We run drone-building courses at our own training centres, where students build, wire, fly and repair camera-piloted racing quadcopters. We need the bare frame, as a kit. We buy the motors, electronics, camera and battery separately, and we pay for every repair.

1. Supply 3,000 frames a year, at about €20 each with all fasteners.
2. Opposite rotor axes are 210 mm apart. Propellers are 5-inch (127 mm) and turn 17 to 25 mm above the motor's seat. Tips stay at least 10 mm apart and never touch the frame, even at full thrust.
3. Motors have a 28 mm bell and M3 threads on a 16 x 19 mm cross. A 6 mm shaft clip hangs below the base. Bells need some protection from gates.
4. The camera is 28 to 28.5 mm wide, 26 mm high and 15 mm deep, with a 15 mm lens and M2 side threads. It must tilt by hand from 0 to 45 degrees upward. The locking screw's place varies by make.
5. Carry a 1.6 mm flight controller on a 30.5 mm square M3 pattern, up to 20 g of other electronics, and an aerial socket with a 6.35 mm thread.
6. Carry a 165 g battery on a 20 mm strap through 8 g pull-ups.
7. Each motor pushes up with 10 N. One motor mount must survive a 100 N upward knock in a hard landing.
8. The bare frame weighs no more than 100 g and fits a 210 x 210 x 45 mm storage tray.
9. Students must be able to replace any single piece with hand tools.
10. It is used outdoors, often on wet grass.
11. The maker is a small sheet-routing and turning shop. Its dust extraction rules out carbon-fibre and glass-fibre sheet.

The designer's answer:

**Loads, rotor positions and floor**

1. **Load cases.** The battery presses with 0.165 × 9.81 × 8 = 13 N. Each motor lifts with 10 N. The 100 N knock on one motor mount is the worst case and governs the arms.

2. **Rotors on a trapezoid, not a square.** The axes are 156 mm apart in front, 140 mm at the rear and 149 mm lengthwise, which gives 210 mm on both diagonals. A square would be 148.5 mm wide. The front axes would then move inward by 3.75 mm, and the propellers would hit the front standoffs. As placed, the tips pass 2.4 mm from those standoffs and 13 mm from each other at the rear.

3. **One floor with four arms.** Separate arms would make a broken arm cheaper to replace. They would also need about eight more screws (5 g) and a clamp plate, say 60 × 60 × 2 mm (10 g). That takes a 93 g frame to 108 g, over the limit, before the arms overlap anything. The one-piece floor has no joint between motor and centre. The price is that one broken arm costs a whole floor.

4. **Arm section and roots.** Each arm is 16 mm wide and 2.5 mm thick, so Z = 16 × 2.5² / 6 = 16.7 mm³. The front arms stay plain to about 75 mm from the motor's axis, the rear ones to about 65 mm, so the front ones bend hardest.
   - Full thrust gives 10 × 75 / 16.7 = 45 MPa.
   - The knock gives 450 MPa.
   - The root radii are 28 mm at the sides, 5 mm in front and 1.9 mm behind. The rear standoff's ear leaves no room for a larger one there, so local stress is highest at that root.

**Which sheet, under a 100 g limit**

5. **Aluminium for the floor, phenolic laminate for the other plates.** The shop can't cut carbon or glass fibre. Plywood swells on wet grass. A moulded floor would need a 190 mm tool, paid off over only 3,000 frames a year at €20 each. I compared four choices for the floor:
   - 4 mm aluminium carries the knock, but the frame would weigh about 130 g.
   - 6 mm phenolic brings the knock down to 78 MPa, but the frame would weigh about 105 g.
   - 4 mm phenolic keeps the frame at about 80 g, but the knock gives 7,500 / (16 × 4² / 6) = 176 MPa against roughly 100 MPa, so the arms would break at about 57 N or less.
   - 2.5 mm aluminium 7075-T6 brings the knock to 450 MPa, before any notch effect at the roots, against a yield of about 500 MPa, and the frame weighs about 93 g.

   I take the last, anodised. The same outline also suits 4 mm 3K twill carbon-epoxy of 600 MPa, with the eight screws under it 2 mm longer, which would carry the knock within the mass limit if another shop cut it.

**Camera bay**

6. **Deck gap of 31 mm.** The camera body turns in a circle of 2 × √(13² + 7.5²) = 30 mm. Its pivot is midway between the decks, which leaves 0.5 mm above and below. A 28 mm gap would jam it.

7. **Two identical side plates, 28.5 mm apart.** They are 1.5 mm thick, with an M2 pivot hole and four curved slots at radii of 5, 6.5 and 9.5 mm for different makes. Tabs hold them between the decks, so they need no screws of their own. They are 30.9 mm high, so the top plate seats on the standoffs and not on them. The lens rises through a 19 mm fork in the top plate.

8. **Waisted standoffs.** They are 6061-T6 aluminium from 5.5 mm hexagon bar, turned down to 4.6 mm between the ends. A full hexagon could put a corner about 0.4 mm inside the camera's sweep. The waist leaves 0.5 mm, and the hexagon ends still take a spanner.

**Boards, battery and wiring**

9. **Two tiers of bought nylon posts.** The lower tier holds a 37 mm equipment plate 6 mm above the floor. The upper tier clamps that plate and seats the flight controller at 13.5 mm. The 6 mm studs take a 1.6 mm board and a 2.4 mm nut, with 2 mm to spare.

10. **Top plate, 2 mm thick.** At the window and strap slots, 42 − 20 − 4 = 18 mm of width remains, so Z is 12 mm³. The battery's 13 N bends it with at most 279 N mm, or 23 MPa. Countersunk screws keep the battery's seat nearly flush, with heads 0.2 mm proud.

11. **Motor seats.** Four 3.2 mm slots take the screws on both the 16 and 19 mm circles, and an 8 mm hole clears the shaft clip. A motor screw may be no longer than the 2.5 mm floor plus the depth of the motor's thread, or it can reach the windings. A swept guard reaches about 6 mm beyond each pad, ahead of the front bells and behind the rear ones.

12. **Wiring.** Motor leads lie along the arms. Two 12 mm floor holes pass leads to the underside. The floor conducts where its anodising wears through, so leads are sleeved wherever they touch it. The battery lead leaves sideways between the arms. The top plate has cable-tie slots and a 6.5 mm aerial hole.

**Making**

- Floor, camera plates and equipment plate: routed in one set-up each. Inside corners therefore take the cutter's radius, and the camera plate has 1.2 mm reliefs at its tab shoulders. The floor is then deburred and anodised.
- Top plate: slot lead-ins are cut on the underside first. The sheet is then turned over, routed and countersunk.
- Standoffs: waisted, tapped and parted off from bar, tapped at the other end in one back operation, then tumbled and anodised against damp.
- Bought: M3 screws, nylon posts and nylon nuts.

**Assembly**

1. Pass four M3 × 6 screws up through the floor and run the lower posts onto them.
2. Add the equipment plate, upper posts and nuts, all finger-tight.
3. Screw on the standoffs from below with M3 × 8 screws.
4. Stand the camera plates in their floor slots.
5. Lower the top plate over the four upper tabs and fit its M3 × 8 screws.
6. Tighten the eight frame screws to 0.35 N m with removable threadlocker.

For service, four top screws free the top plate and both camera plates and open up the boards. Changing the floor means a full strip-down.

**Check against the brief**

| Need | Verdict |
|---|---|
| €20 each | Not costed. Flat routed plates, one camera plate for both sides and bought posts serve it; the 7075-T6 floor and its anodising work against it. The shop must quote for 3,000 a year |
| 210 mm diagonal | Met: √(149² + 148²) = 210 mm |
| Tips 10 mm apart | Met: 13 mm at rest, about 12 mm at full thrust |
| Tips clear of frame | To be tested. The gap is 2.4 mm at rest. At full thrust the arm's end tilts about 10 × 75² / (2 × 71,700 × 20.8) = 0.019 rad, which takes up about 0.5 mm, and the give of the roots adds to that |
| Motor fit | Met: slots for 16 and 19 mm, 8 mm hole for the 6 mm clip, 29.5 mm pad for the 28 mm bell |
| Bell protection | To be tested. It covers only the front and rear directions |
| Camera, 0 to 45 degrees | Met, with 0.5 mm clearance; grip of the tilt screws to be tested, and the slots to be checked against the buyer's makes |
| Boards and aerial | Boards met: 30.5 mm pattern, and 20 g at 8 g puts 1.6 × 30.5 / 4 / 7 = 1.7 MPa in the equipment plate. Aerial to be tested: the 6.5 mm hole seats the 6.35 mm thread without the washers that an 8 mm hole would need, but a battery over 2 × (27.5 + 6 − 3.25) = 60.5 mm long, centred on the strap, starts to cover it. If the buyer's is longer, the hole must move |
| Battery at 8 g | Met for strength: 23 MPa, against roughly 100 MPa for the laminate. Sag to be tested; near the nose the camera plates limit it |
| 10 N thrust | Met for strength: 45 MPa, or 90 MPa if the roots double it, against a fatigue strength of about 160 MPa; stiffness to be tested |
| 100 N knock | To be tested on a front and a rear arm. The front arm reaches 7,500 / 16.7 = 450 MPa, against a yield of about 500 MPa, with the root's notch still to be worked out |
| 100 g | Met: about 93 g, to be weighed |
| Storage tray | Met: 190 × 185.5 × 37 mm, within 210 × 210 × 45 mm |
| Any piece replaceable by hand | Met: a 2 mm key and a 5.5 mm spanner undo every joint |
| Wet grass | To be tested, above all at the cut edges. The twelve blackened steel screws would rust and must become stainless |

**Weak spots.** The knock leaves the front arms only about 50 MPa below yield, and the 1.9 mm radius raises the stress at the rear roots. That is a thin margin, so no frame flies until both a front and a rear arm have passed a 100 N test. If the calculated root stress passes yield, the roots must first be widened, or the rear standoffs moved to make room, within the 7 g left. Until then I release this frame for building, wiring and fitting practice only. The arms also give: I estimate over 1 mm of rise at full thrust, counting the roots and centre, and ringing near 70 Hz, which can upset the flight controller.

design.py (build123d, millimetres) builds the pieces and their assembly, and ends with product, the parts list, where each made piece names the folder of its shop programs. Its other words: bodies: what moves as one, the first standing still; joints: a tree, each at 0 in the pose drawn; order: each copy with the way it comes from, and how far; show: about six seconds of the product at work; part_of: the larger machine; carries: the load of its use; yearly: how many are made in a year; spec: the ratings, loads, sizes and flows of such a product; tools: tool points with their payload.

FILE: design.py
"""Bare frame of a 5-inch FPV racing quadcopter: one-piece X bottom plate, top deck on four standoffs, camera cage and board stack.

The kit is sold without motors, boards, camera or battery. It carries their standard faces and has no moving joint of its own.
The nose points to -x. The origin lies under the middle of the board stack.
"""
from math import cos, radians, sin, sqrt, tan

from build123d import *


# Sheet
FLOOR_ALLOY = "aluminium 7075-T6"
SHOP_LAMINATE = "phenolic laminate"
BOTTOM_T = 2.5
TOP_T = 2
THIN_T = 1.5  # camera plates and equipment plate
STRAP_SLOT = (22.5, 2)  # for a 20 mm battery strap
TIE_SLOT = (3.5, 2)  # for a 2.5 mm cable tie
TIE_SLOT_R = 0.8

# M3 hardware
M3 = 3
M3_PITCH = 0.5
M3_HOLE = 3.2  # ISO 273, fine
M3_HOLE_MEDIUM = 3.4  # ISO 273, medium
M3_AF = 5.5
HEX_CORNER_R = M3_AF / 2 / cos(radians(30))
HEX_TURNED_R = 3.2  # turned chamfers and tapers start just outside the corners
KEY_AF = 2
KEY_DEPTH = 1.2
FLAT_HEAD_D = 6  # DIN 7991
FLAT_HEAD_RIM = 0.2
BUTTON_HEAD_D = 5.7  # ISO 7380, the eight screws under the bottom plate
BUTTON_HEAD_H = 1.65
BUTTON_HEAD_RIM = 0.25
BUTTON_CROWN_D = 2.6
BUTTON_DOME_R = 3
TOP_SCREW_L = 8
BOTTOM_SCREW_L = 8
STACK_SCREW_L = 6  # up through the bottom plate into a lower post
NUT_H = 2.4  # DIN 934, nylon: four nuts for the flight controller wait on the upper studs
TIP_CHAMFER = 0.35

# Rotor seats: 156 apart in front, 140 at the rear, 149 lengthwise, 210 on each diagonal
FRONT_MOTOR = (-78.5, 78)
REAR_MOTOR = (70.5, 70)
MOTOR_BOLT_CIRCLES = (16, 19)  # 16 x 19 M3 cross of 2204 to 2206 motors, either way round
MOTOR_SLOT_R = sum(MOTOR_BOLT_CIRCLES) / 4
MOTOR_SHAFT_HOLE = 8  # room for the shaft's circlip
PAD_R = 14.75
ARM_W = 16
ARM_ANGLE = 45
ARM_EDGE = ARM_W / 2 / sin(radians(ARM_ANGLE))  # from an arm's centre line to its edge, along x or y
ARM_BLEND_R = 12  # arm into pad
GUARD_ROOT_ANGLE = 24  # where the guard leaves the pad's circle
GUARD_TIP = (21.5, 4)  # from the motor's axis, outward
GUARD_HEEL = 21  # down the arm, where the guard's sweep ends
GUARD_SWEEP_R = 45
GUARD_TIP_R = 1.8
GUARD_ROOT_R = 4

# Decks
FRONT_STANDOFF = (-56.3, 13.5)
REAR_STANDOFF = (31.5, 11)
EAR_R = 4
NOSE_HALF_W = FRONT_STANDOFF[1] + EAR_R
FORK_HALF_W = FRONT_STANDOFF[1] - EAR_R
TAIL_HALF_W = REAR_STANDOFF[1] + EAR_R

# Bottom plate
NOSE_X = -52
NOSE_R = 2.5
TAIL_X = 34
TAIL_R = 3
FRONT_ROOT_R = 5
SIDE_ROOT_R = 28
REAR_ROOT_R = 1.9
STACK = 30.5  # flight controller pattern, 30.5 x 30.5 M3
BOTTOM_STRAP_Y = 17.5
WIRE_HOLE_D = 12
WIRE_HOLE_X = 22
NOSE_HOLE_D = 3
NOSE_HOLE_X = -47
NOSE_HOLE_Y = 7
NOSE_HOLE_PITCH = 6.5
NOSE_HOLE_COUNT = 3
BOTTOM_TIE = (28.3, 7)
TRUSS_SIZE = 20  # four windows round a diagonal cross
TRUSS_BAR = 4
TRUSS_R = 2

# Top plate
FORK_X = -40.5
FORK_R = 3
WING_HALF_W = 21
WING_X = (-28.5, -19, 7, 16.5)  # where a wing starts, is at full width, and has ended
WING_R = 10
HORN_ROOT_ANGLE = 5  # on the rear ear
HORN_ROOT_R = 4
HORN_TIP_ANGLE = 78  # on the notch
HORN_TIP_R = 1.4
TAIL_NOTCH_X = 39
TAIL_NOTCH_R = 4.7
WINDOW = (10, 20)
WINDOW_R = 2
WINDOWS = ((-25.5, 0), (-10.5, 0))
TOP_STRAP = (-6, 16.5)
TAIL_SLOT = (12.5, 2)
TAIL_SLOT_AT = (13, 5.8)
TOP_TIE = (7.5, 12)
TOP_TIE_PITCH = 8
TOP_TIE_COUNT = 3
ANTENNA_HOLE_D = 6.5  # seats an SMA bulkhead socket (6.35 thread) without extra washers
ANTENNA_X = 27.5

# Standoff
STANDOFF_ALLOY = "aluminium 6061-T6"
DECK_GAP = 31  # a full-size camera's body, 26 high and 15 deep, sweeps a circle of 30 as it tilts
WAIST_D = 4.6
HEX_END_L = 3
WAIST_TAPER_L = 1.5
WAIST_FROM = HEX_END_L + WAIST_TAPER_L
HEX_END_CHAMFER = 0.4
THREAD_DEPTH = 7.5
TAP_DRILL_D = M3 - M3_PITCH
TAP_DRILL_DEPTH = 10
DRILL_POINT_ANGLE = 118
DRILL_TIP_DEPTH = TAP_DRILL_DEPTH + TAP_DRILL_D / 2 / tan(radians(DRILL_POINT_ANGLE / 2))
THREAD_MOUTH_D = 3.3

# Camera plates: x as in the frame, heights above the bottom plate
CAMERA_GAP = 28.5  # takes a full-size FPV camera, 28 to 28.5 over its mounting bosses
CAMERA_PLATE_Y = (CAMERA_GAP + THIN_T) / 2
CAMERA_PLATE_H = DECK_GAP - 0.1  # the top plate seats on the standoffs, never on these shoulders
CAMERA_FRONT_X = -53.4
CAMERA_STEP_X = -52.6  # both front corners stand back, to clear the standoff's hexagons at any clocking
CAMERA_HEEL_X = -35  # the foot reaches well behind the centre of mass, so the plate stands by itself
CAMERA_BACK = ((CAMERA_HEEL_X, 0), (CAMERA_HEEL_X, 3), (-27.6, 7.3), (-26, 22), (-26, CAMERA_PLATE_H))
CAMERA_CORNER_R = 1
TAB_X = (-47.3, -31.3)  # both in the top plate, the first also in the bottom plate
TAB_L = 6.8  # its corners stop in the slot's round ends, with 0.06 of play each way
TAB_LEAD_IN = 0.4
LOWER_TAB_H = BOTTOM_T - 0.2
TAB_RELIEF_D = 1.2  # clears the cutter's radius at each shoulder
TAB_SLOT = (8, THIN_T + 0.08)  # cut 0.08 over the thin sheet as gauged: a plate can't lean far enough to stay leaning
BOTTOM_SLOT_LEAD_IN = 0.3
TOP_SLOT_LEAD_IN = 0.5  # on the underside
CAMERA_PIVOT = (-39, DECK_GAP / 2)  # the camera's tilt axis, midway between the decks: 0 to 45 degrees
M2_HOLE = 2.2  # ISO 273, fine: the camera's pivot and locking screws
TILT_SLOTS = ((9.5, 186, 270), (5, 176, 268), (6.5, 72, 128), (9.5, -55, 55))  # radius, from and to (degrees)
NOTCH = (3.8, 1.5)
NOTCH_Z = 23.5

# Board stack: two tiers of male-female nylon posts. The lower carries the equipment plate, or a power board in its place.
# The upper clamps that plate and carries the flight controller: a 1.6 board and its nut leave 2 of the stud free.
EQUIPMENT_SIZE = 37
EQUIPMENT_STRAP_Y = 14.5
POST_L = 6
POST_STUD_L = 6
POST_THREAD_DEPTH = 5

# Heights: the frame stands on its lower screw heads
BOTTOM_Z = BUTTON_HEAD_H
DECK_Z = BOTTOM_Z + BOTTOM_T
TOP_Z = DECK_Z + DECK_GAP
EQUIPMENT_Z = DECK_Z + POST_L
UPPER_POST_Z = EQUIPMENT_Z + THIN_T
CONTROLLER_Z = UPPER_POST_Z + POST_L

BATTERY_KG = 0.165  # 4-cell 1300 mAh pack, strapped to the top plate
MOTOR_THRUST = 10  # newtons: a 2205 motor with a 5-inch propeller on 4 cells
PULL_UP_G = 8  # full thrust on a 500 g craft
KNOCK = 100  # newtons on one motor pad in a hard landing

ON_FLOOR = (Align.CENTER, Align.CENTER, Align.MIN)
HANGING = (Align.CENTER, Align.CENTER, Align.MAX)


def polar(radius, angle, centre=(0, 0)):
    return centre[0] + radius * cos(radians(angle)), centre[1] + radius * sin(radians(angle))


def both_sides(*points):
    return [(x, side * y) for x, y in points for side in (-1, 1)]


def round_corners(sketch, *corners):
    """Rounds the sketch's corner at each (point, radius)."""
    for point, radius in corners:
        fillet(sketch.vertices().sort_by_distance(point)[0], radius)


STANDOFFS = both_sides(FRONT_STANDOFF, REAR_STANDOFF)
MOTORS = both_sides(FRONT_MOTOR, REAR_MOTOR)
STACK_HOLES = both_sides((-STACK / 2, STACK / 2), (STACK / 2, STACK / 2))
NOSE_HOLES = both_sides(*((NOSE_HOLE_X + k * NOSE_HOLE_PITCH, NOSE_HOLE_Y) for k in range(NOSE_HOLE_COUNT)))
BOTTOM_TAB_SLOTS = both_sides((TAB_X[0], CAMERA_PLATE_Y))
TOP_TAB_SLOTS = both_sides(*((x, CAMERA_PLATE_Y) for x in TAB_X))
TOP_TIES = both_sides(*((TOP_TIE[0] + k * TOP_TIE_PITCH, TOP_TIE[1]) for k in range(TOP_TIE_COUNT)))


def arm_sketch(length):
    """A rear arm with its pad and swept guard, about the motor's axis."""
    def on_arm(down, side):
        return polar(side * ARM_W / 2, ARM_ANGLE + 90, polar(-down, ARM_ANGLE))

    neck = on_arm(sqrt(PAD_R**2 - (ARM_W / 2) ** 2), 1)
    heel = on_arm(GUARD_HEEL, -1)
    guard_root = polar(PAD_R, GUARD_ROOT_ANGLE)
    with BuildSketch() as arm:
        with BuildLine():
            Polyline(heel, on_arm(length, -1), on_arm(length, 1), neck)
            ThreePointArc(neck, (0, PAD_R), guard_root)
            Line(guard_root, GUARD_TIP)
            RadiusArc(GUARD_TIP, heel, GUARD_SWEEP_R)
        make_face()
        round_corners(arm, (neck, ARM_BLEND_R), (heel, ARM_BLEND_R), (guard_root, GUARD_ROOT_R), (GUARD_TIP, GUARD_TIP_R))
    return arm.sketch


def truss_sketch():
    """Four three-cornered windows that leave a diagonal cross."""
    with BuildSketch() as truss:
        Rectangle(TRUSS_SIZE, TRUSS_SIZE)
        for angle in (-45, 45):
            Rectangle(2 * TRUSS_SIZE, TRUSS_BAR, rotation=angle, mode=Mode.SUBTRACT)
        fillet(truss.vertices(), TRUSS_R)
    return truss.sketch


def side_web():
    """The web between a front and a rear arm, hollowed by one large radius."""
    crotch = (0, ARM_EDGE + FRONT_MOTOR[0] + FRONT_MOTOR[1])
    centre = (0, crotch[1] + SIDE_ROOT_R / sin(radians(ARM_ANGLE)))
    front, rear = polar(SIDE_ROOT_R, 270 - ARM_ANGLE, centre), polar(SIDE_ROOT_R, 270 + ARM_ANGLE, centre)
    with BuildSketch() as web:
        with BuildLine():
            Polyline(front, (0, 0), rear)
            RadiusArc(rear, front, SIDE_ROOT_R)
        make_face()
    return web.sketch


def bottom_outline():
    front_arm = Pos(FRONT_MOTOR) * arm_sketch(FRONT_MOTOR[1] / sin(radians(ARM_ANGLE))).mirror(Plane.YZ)
    rear_arm = Pos(REAR_MOTOR) * arm_sketch(REAR_MOTOR[1] / sin(radians(ARM_ANGLE)))
    web = side_web()
    with BuildSketch() as outline:
        Polygon((NOSE_X, 0), (TAIL_X, 0), (TAIL_X, REAR_STANDOFF[1]), (REAR_STANDOFF[0], TAIL_HALF_W), (0, TAIL_HALF_W), (0, NOSE_HALF_W),
                (FRONT_STANDOFF[0], NOSE_HALF_W), (FRONT_STANDOFF[0], FORK_HALF_W), (NOSE_X, FORK_HALF_W), align=None)
        with Locations(FRONT_STANDOFF, REAR_STANDOFF):
            Circle(EAR_R)
        add([front_arm, rear_arm])
        split(bisect_by=Plane.XZ, keep=Keep.BOTTOM)
        round_corners(outline, ((NOSE_X, FORK_HALF_W), NOSE_R), ((-NOSE_HALF_W - ARM_EDGE, NOSE_HALF_W), FRONT_ROOT_R),
                      ((TAIL_HALF_W + ARM_EDGE, TAIL_HALF_W), REAR_ROOT_R), ((TAIL_X, REAR_STANDOFF[1] - EAR_R), TAIL_R))
        add(web)
        mirror(about=Plane.XZ)
    return outline.sketch


def make_bottom_plate():
    outline, truss = bottom_outline(), truss_sketch()
    with BuildPart() as plate:
        extrude(outline, amount=BOTTOM_T, dir=(0, 0, 1))
        with BuildSketch():  # motor seats
            with Locations(*MOTORS):
                Circle(MOTOR_SHAFT_HOLE / 2)
                with PolarLocations(MOTOR_SLOT_R, 4):
                    SlotCenterToCenter((MOTOR_BOLT_CIRCLES[1] - MOTOR_BOLT_CIRCLES[0]) / 2, M3_HOLE)
        extrude(amount=BOTTOM_T, mode=Mode.SUBTRACT)
        with BuildSketch():  # windows, wire holes and slots
            add(truss)
            with GridLocations(2 * WIRE_HOLE_X, 0, 2, 1):
                Circle(WIRE_HOLE_D / 2)
            with Locations(*both_sides((0, BOTTOM_STRAP_Y))):
                SlotOverall(*STRAP_SLOT)
            with Locations(*both_sides(BOTTOM_TIE)):
                RectangleRounded(*TIE_SLOT, TIE_SLOT_R)
        extrude(amount=BOTTOM_T, mode=Mode.SUBTRACT)
        with BuildSketch(), Locations(*BOTTOM_TAB_SLOTS):  # camera plate slots
            SlotOverall(*TAB_SLOT)
        extrude(amount=BOTTOM_T, mode=Mode.SUBTRACT)
        chamfer(plate.edges(Select.LAST).group_by(Axis.Z)[-1], BOTTOM_SLOT_LEAD_IN)
        with Locations(*STANDOFFS, *STACK_HOLES):
            Hole(M3_HOLE / 2)
        with Locations(*NOSE_HOLES):
            Hole(NOSE_HOLE_D / 2)
    return plate.part


def top_outline():
    wing = list(zip(WING_X, (NOSE_HALF_W, WING_HALF_W, WING_HALF_W, TAIL_HALF_W)))
    horn_root = polar(EAR_R, HORN_ROOT_ANGLE, REAR_STANDOFF)
    horn_tip = polar(TAIL_NOTCH_R, HORN_TIP_ANGLE, (TAIL_NOTCH_X, 0))
    notch_floor = (TAIL_NOTCH_X - TAIL_NOTCH_R, 0)
    with BuildSketch() as outline:
        with BuildLine():
            Polyline(notch_floor, (FORK_X, 0), (FORK_X, FORK_HALF_W), (FRONT_STANDOFF[0], FORK_HALF_W))
            CenterArc(FRONT_STANDOFF, EAR_R, 90, 180)
            Polyline((FRONT_STANDOFF[0], NOSE_HALF_W), *wing, (REAR_STANDOFF[0], TAIL_HALF_W))
            CenterArc(REAR_STANDOFF, EAR_R, HORN_ROOT_ANGLE, 90 - HORN_ROOT_ANGLE)
            Line(horn_root, horn_tip)
            CenterArc((TAIL_NOTCH_X, 0), TAIL_NOTCH_R, HORN_TIP_ANGLE, 180 - HORN_TIP_ANGLE)
        make_face()
        round_corners(outline, ((FORK_X, FORK_HALF_W), FORK_R), (horn_root, HORN_ROOT_R), (horn_tip, HORN_TIP_R), *((corner, WING_R) for corner in wing))
        mirror(about=Plane.XZ)
    return outline.sketch


def make_top_plate():
    outline = top_outline()
    with BuildPart() as plate:
        extrude(outline, amount=TOP_T, dir=(0, 0, 1))
        with BuildSketch():
            with Locations(*WINDOWS):
                RectangleRounded(*WINDOW, WINDOW_R)
            with Locations((ANTENNA_X, 0)):
                Circle(ANTENNA_HOLE_D / 2)
            with Locations(*both_sides(TOP_STRAP)):
                SlotOverall(*STRAP_SLOT)
            with Locations(*both_sides(TAIL_SLOT_AT)):
                SlotOverall(*TAIL_SLOT)
            with Locations(*TOP_TIES):
                RectangleRounded(*TIE_SLOT, TIE_SLOT_R)
        extrude(amount=TOP_T, mode=Mode.SUBTRACT)
        with BuildSketch(), Locations(*TOP_TAB_SLOTS):  # camera plate slots
            SlotOverall(*TAB_SLOT)
        extrude(amount=TOP_T, mode=Mode.SUBTRACT)
        chamfer(plate.edges(Select.LAST).group_by(Axis.Z)[0], TOP_SLOT_LEAD_IN)
        with Locations(*((x, y, TOP_T) for x, y in STANDOFFS)):
            CounterSinkHole(M3_HOLE_MEDIUM / 2, FLAT_HEAD_D / 2, counter_sink_angle=90)
    return plate.part


def make_camera_plate():
    """Drawn flat: its y is the height above the bottom plate."""
    tabs = [(x, CAMERA_PLATE_H, TOP_T) for x in TAB_X] + [(TAB_X[0], 0, -LOWER_TAB_H)]  # middle, shoulder, height
    with BuildPart() as plate:
        with BuildSketch() as blank:
            Polygon((CAMERA_FRONT_X, WAIST_FROM), (CAMERA_STEP_X, HEX_END_L), (CAMERA_STEP_X, 0), *CAMERA_BACK, (CAMERA_STEP_X, CAMERA_PLATE_H),
                    (CAMERA_STEP_X, DECK_GAP - HEX_END_L), (CAMERA_FRONT_X, DECK_GAP - WAIST_FROM), align=None)
            corners = [*CAMERA_BACK[:-1], (CAMERA_STEP_X, HEX_END_L), (CAMERA_STEP_X, DECK_GAP - HEX_END_L)]
            round_corners(blank, *((corner, CAMERA_CORNER_R) for corner in corners))
            for x, shoulder, height in tabs:
                with Locations((x, shoulder + height / 2)):
                    Rectangle(TAB_L, abs(height))
                with Locations((x, shoulder)), GridLocations(TAB_L + TAB_RELIEF_D, 0, 2, 1):
                    Circle(TAB_RELIEF_D / 2, mode=Mode.SUBTRACT)
            tab_ends = blank.vertices().group_by(Axis.Y)
            chamfer(tab_ends[0] + tab_ends[-1], TAB_LEAD_IN)
            with Locations((CAMERA_FRONT_X, NOTCH_Z)):
                SlotOverall(2 * NOTCH[0], NOTCH[1], mode=Mode.SUBTRACT)
            for radius, start, end in TILT_SLOTS:
                with BuildLine(mode=Mode.PRIVATE) as path:
                    CenterArc(CAMERA_PIVOT, radius, start, end - start)
                SlotArc(path.edge(), M2_HOLE, mode=Mode.SUBTRACT)
        extrude(amount=THIN_T)
        with Locations(CAMERA_PIVOT):
            Hole(M2_HOLE / 2)
    return plate.part


def make_equipment_plate():
    truss = truss_sketch()
    with BuildPart() as plate:
        with BuildSketch():
            RectangleRounded(EQUIPMENT_SIZE, EQUIPMENT_SIZE, (EQUIPMENT_SIZE - STACK) / 2)
            add(truss, mode=Mode.SUBTRACT)
            with Locations(*both_sides((0, EQUIPMENT_STRAP_Y))):
                SlotOverall(*STRAP_SLOT, mode=Mode.SUBTRACT)
        extrude(amount=THIN_T)
        with Locations(*STACK_HOLES):
            Hole(M3_HOLE / 2)
    return plate.part


def chamfered_hexagon(height):
    """An M3 hexagon standing on z = 0, its corners turned off at both ends."""
    with BuildPart() as hexagon:
        Cylinder(HEX_TURNED_R, height, align=ON_FLOOR)
        chamfer(hexagon.edges().filter_by(GeomType.CIRCLE), HEX_END_CHAMFER)
        with BuildSketch():
            RegularPolygon(HEX_CORNER_R, 6)
        extrude(amount=height, mode=Mode.INTERSECT)
    return hexagon.part


def make_standoff():
    hexagon = chamfered_hexagon(DECK_GAP)
    with BuildPart() as standoff:
        add(hexagon)
        with BuildSketch(Plane.XZ):  # waist
            Polygon((HEX_TURNED_R, HEX_END_L), (HEX_TURNED_R, DECK_GAP - HEX_END_L), (WAIST_D / 2, DECK_GAP - WAIST_FROM), (WAIST_D / 2, WAIST_FROM), align=None)
        revolve(axis=Axis.Z, mode=Mode.SUBTRACT)
        with BuildSketch(Plane.XZ):  # an M3 thread in each end
            Polygon((0, 0), (THREAD_MOUTH_D / 2, 0), (M3 / 2, (THREAD_MOUTH_D - M3) / 2), (M3 / 2, THREAD_DEPTH), (TAP_DRILL_D / 2, THREAD_DEPTH),
                    (TAP_DRILL_D / 2, TAP_DRILL_DEPTH), (0, DRILL_TIP_DEPTH), align=None)
            mirror(about=Plane.XZ.offset(-DECK_GAP / 2))
        revolve(axis=Axis.Z, mode=Mode.SUBTRACT)
    return standoff.part


def make_top_screw():
    """DIN 7991 countersunk socket screw; the cone starts at z = 0."""
    cone = (FLAT_HEAD_D - M3) / 2
    with BuildPart() as screw:
        Cylinder(M3 / 2, TOP_SCREW_L - FLAT_HEAD_RIM, align=HANGING)
        chamfer(screw.edges().sort_by(Axis.Z)[0], TIP_CHAMFER)
        Cone(M3 / 2, FLAT_HEAD_D / 2, cone, align=HANGING)
        Cylinder(FLAT_HEAD_D / 2, FLAT_HEAD_RIM, align=ON_FLOOR)
        with BuildSketch(Plane.XY.offset(FLAT_HEAD_RIM)):
            RegularPolygon(KEY_AF / 2, 6, major_radius=False)
        extrude(amount=-KEY_DEPTH, mode=Mode.SUBTRACT)
    return screw.part


def button_screw(length):
    """ISO 7380 button head screw."""
    rim, crown = (BUTTON_HEAD_D / 2, BUTTON_HEAD_RIM), (BUTTON_CROWN_D / 2, BUTTON_HEAD_H)
    with BuildPart() as screw:
        with BuildSketch(Plane.XZ):
            with BuildLine():
                Polyline(crown, (0, BUTTON_HEAD_H), (0, -length), (M3 / 2, -length), (M3 / 2, 0), (BUTTON_HEAD_D / 2, 0), rim)
                RadiusArc(crown, rim, BUTTON_DOME_R)
            make_face()
        revolve(axis=Axis.Z)
        chamfer(screw.edges().filter_by(GeomType.CIRCLE).sort_by(Axis.Z)[0], TIP_CHAMFER)
        with BuildSketch(Plane.XY.offset(BUTTON_HEAD_H)):
            RegularPolygon(KEY_AF / 2, 6, major_radius=False)
        extrude(amount=-KEY_DEPTH, mode=Mode.SUBTRACT)
    return screw.part


def make_bottom_screw():
    return button_screw(BOTTOM_SCREW_L)


def make_stack_screw():
    return button_screw(STACK_SCREW_L)


def make_board_post():
    """Male-female nylon post, its stud upward."""
    hexagon = chamfered_hexagon(POST_L)
    with BuildPart() as post:
        add(hexagon)
        with Locations((0, 0, POST_L)):
            Cylinder(M3 / 2, POST_STUD_L, align=ON_FLOOR)
        chamfer(post.edges().sort_by(Axis.Z)[-1], TIP_CHAMFER)
        Cylinder(M3 / 2, POST_THREAD_DEPTH, align=ON_FLOOR, mode=Mode.SUBTRACT)
    return post.part


def make_stack_nut():
    """DIN 934 nylon nut."""
    hexagon = chamfered_hexagon(NUT_H)
    with BuildPart() as nut:
        add(hexagon)
        Hole(M3 / 2)
    return nut.part


if __name__ == "__main__":
    bottom_plate, top_plate, camera_plate, equipment_plate = make_bottom_plate(), make_top_plate(), make_camera_plate(), make_equipment_plate()
    standoff, board_post, stack_nut = make_standoff(), make_board_post(), make_stack_nut()
    top_screw, bottom_screw, stack_screw = make_top_screw(), make_bottom_screw(), make_stack_screw()
    assembly = Compound(children=[
        Location((0, 0, BOTTOM_Z)) * bottom_plate,  # Bottom plate-1
        Location((0, 0, TOP_Z)) * top_plate,  # Top plate-1
        *[Location((0, side * CAMERA_PLATE_Y + THIN_T / 2, DECK_Z), (90, 0, 0)) * camera_plate for side in (-1, 1)],  # Camera plate
        Location((0, 0, EQUIPMENT_Z)) * equipment_plate,  # Equipment plate-1
        *[Location((x, y, DECK_Z), (0, 0, 30)) * standoff for x, y in STANDOFFS],  # Standoff
        *[Location((x, y, TOP_Z + TOP_T)) * top_screw for x, y in STANDOFFS],  # Top screw
        *[Location((x, y, BOTTOM_Z), (180, 0, 0)) * bottom_screw for x, y in STANDOFFS],  # Bottom screw
        *[Location((x, y, z)) * board_post for z in (DECK_Z, UPPER_POST_Z) for x, y in STACK_HOLES],  # Board post
        *[Location((x, y, BOTTOM_Z), (180, 0, 0)) * stack_screw for x, y in STACK_HOLES],  # Stack screw
        *[Location((x, y, CONTROLLER_Z)) * stack_nut for x, y in STACK_HOLES],  # Stack nut
    ])


def four(name, first=1):
    return [f"{name}-{n}" for n in range(first, first + 4)]


def m3_thread(male, start, end):
    return {"male": male, "d": M3, "pitch": M3_PITCH, "from": [0, 0, start], "to": [0, 0, end]}


PLATE = {"material": SHOP_LAMINATE, "finish": "#48484b plastic"}
NYLON = {"material": "PA6", "finish": "black plastic"}
UP, DOWN = [0, 0, 1], [0, 0, -1]

product = {
    "name": "FPV quadcopter frame, 210 mm",
    "yearly": 3000,
    "part_of": "5-inch FPV racing quadcopter",
    "pieces": {
        "Bottom plate": {"folder": "bottom_plate", "material": FLOOR_ALLOY, "finish": "#48484b anodised aluminium"},
        "Top plate": {"folder": "top_plate", **PLATE},
        "Camera plate": {"folder": "camera_plate", **PLATE},
        "Equipment plate": {"folder": "equipment_plate", **PLATE},
        "Standoff": {"folder": "standoff", "material": STANDOFF_ALLOY, "finish": "#c0202c anodised aluminium",
                     "threads": [m3_thread(False, 0, THREAD_DEPTH), m3_thread(False, DECK_GAP, DECK_GAP - THREAD_DEPTH)]},
        "Top screw": {"bought": f"countersunk socket screw DIN 7991 M3 x {TOP_SCREW_L}, class 10.9", "material": "bolt steel 23MnB4", "finish": "blackened steel", "grams": 0.5,
                      "threads": [m3_thread(True, (M3 - FLAT_HEAD_D) / 2, FLAT_HEAD_RIM - TOP_SCREW_L)]},
        "Bottom screw": {"bought": f"ISO7380 M3x{BOTTOM_SCREW_L}", "finish": "blackened steel"},
        "Stack screw": {"bought": f"ISO7380 M3x{STACK_SCREW_L}", "finish": "blackened steel"},
        "Board post": {"bought": f"male-female hexagon standoff M3 x {POST_L} + {POST_STUD_L}, tapped {POST_THREAD_DEPTH} deep, {M3_AF} across flats, nylon", **NYLON, "grams": 0.19,
                       "threads": [m3_thread(False, 0, POST_THREAD_DEPTH), m3_thread(True, POST_L, POST_L + POST_STUD_L)]},
        "Stack nut": {"bought": "hexagon nut DIN 934 M3, nylon", **NYLON, "grams": 0.05, "threads": [m3_thread(False, 0, NUT_H)]},
    },
    "bodies": {"frame": ["Bottom plate-1"]},
    "joints": [],  # the four rotor axes and the camera's tilt belong to parts that the buyer adds; the frame has only their seats
    "order": [
        {"put": ["Bottom plate-1"]},
        {"put": four("Stack screw"), "from": DOWN, "travel": 20},
        {"put": four("Board post"), "from": UP, "travel": 15},  # all nylon threads finger-tight, 0.1 N m
        {"put": ["Equipment plate-1"], "from": UP, "travel": 22},
        {"put": four("Board post", first=5), "from": UP, "travel": 25},
        {"put": four("Stack nut"), "from": UP, "travel": 35},
        {"put": four("Standoff"), "from": UP, "travel": 15},
        {"put": four("Bottom screw"), "from": DOWN, "travel": 15},  # 0.35 N m, with removable threadlocker
        {"put": ["Camera plate-1", "Camera plate-2"], "from": UP, "travel": 35},
        {"put": ["Top plate-1"], "from": UP, "travel": 50},
        {"put": four("Top screw"), "from": UP, "travel": 65},  # 0.35 N m, with removable threadlocker
    ],
    "show": [],  # nothing moves until the buyer fits motors and camera
    "tools": [{"on": "Top plate-1", "at": [TOP_STRAP[0], 0, TOP_Z + TOP_T], "payload_kg": BATTERY_KG}],  # the frame has no tool: this is the battery's seat
    "carries": [{"on": ["Top plate-1"], "newtons": round(BATTERY_KG * 9.81 * PULL_UP_G)}],
    "spec": {
        "grams": 95,
        "size": [190, 185, 37],
        "mates": [["Bottom plate-1", f"holes {STACK}"], ["Equipment plate-1", f"holes {STACK}"], *(["Bottom plate-1", f"PCD {d}"] for d in MOTOR_BOLT_CIRCLES)],
        "loads": [*({"on": "Bottom plate-1", "newtons": MOTOR_THRUST, "way": UP, "at": [x, y, DECK_Z]} for x, y in MOTORS),
                  {"on": "Bottom plate-1", "newtons": KNOCK, "way": UP, "at": [*FRONT_MOTOR, BOTTOM_Z]}],
    },
}
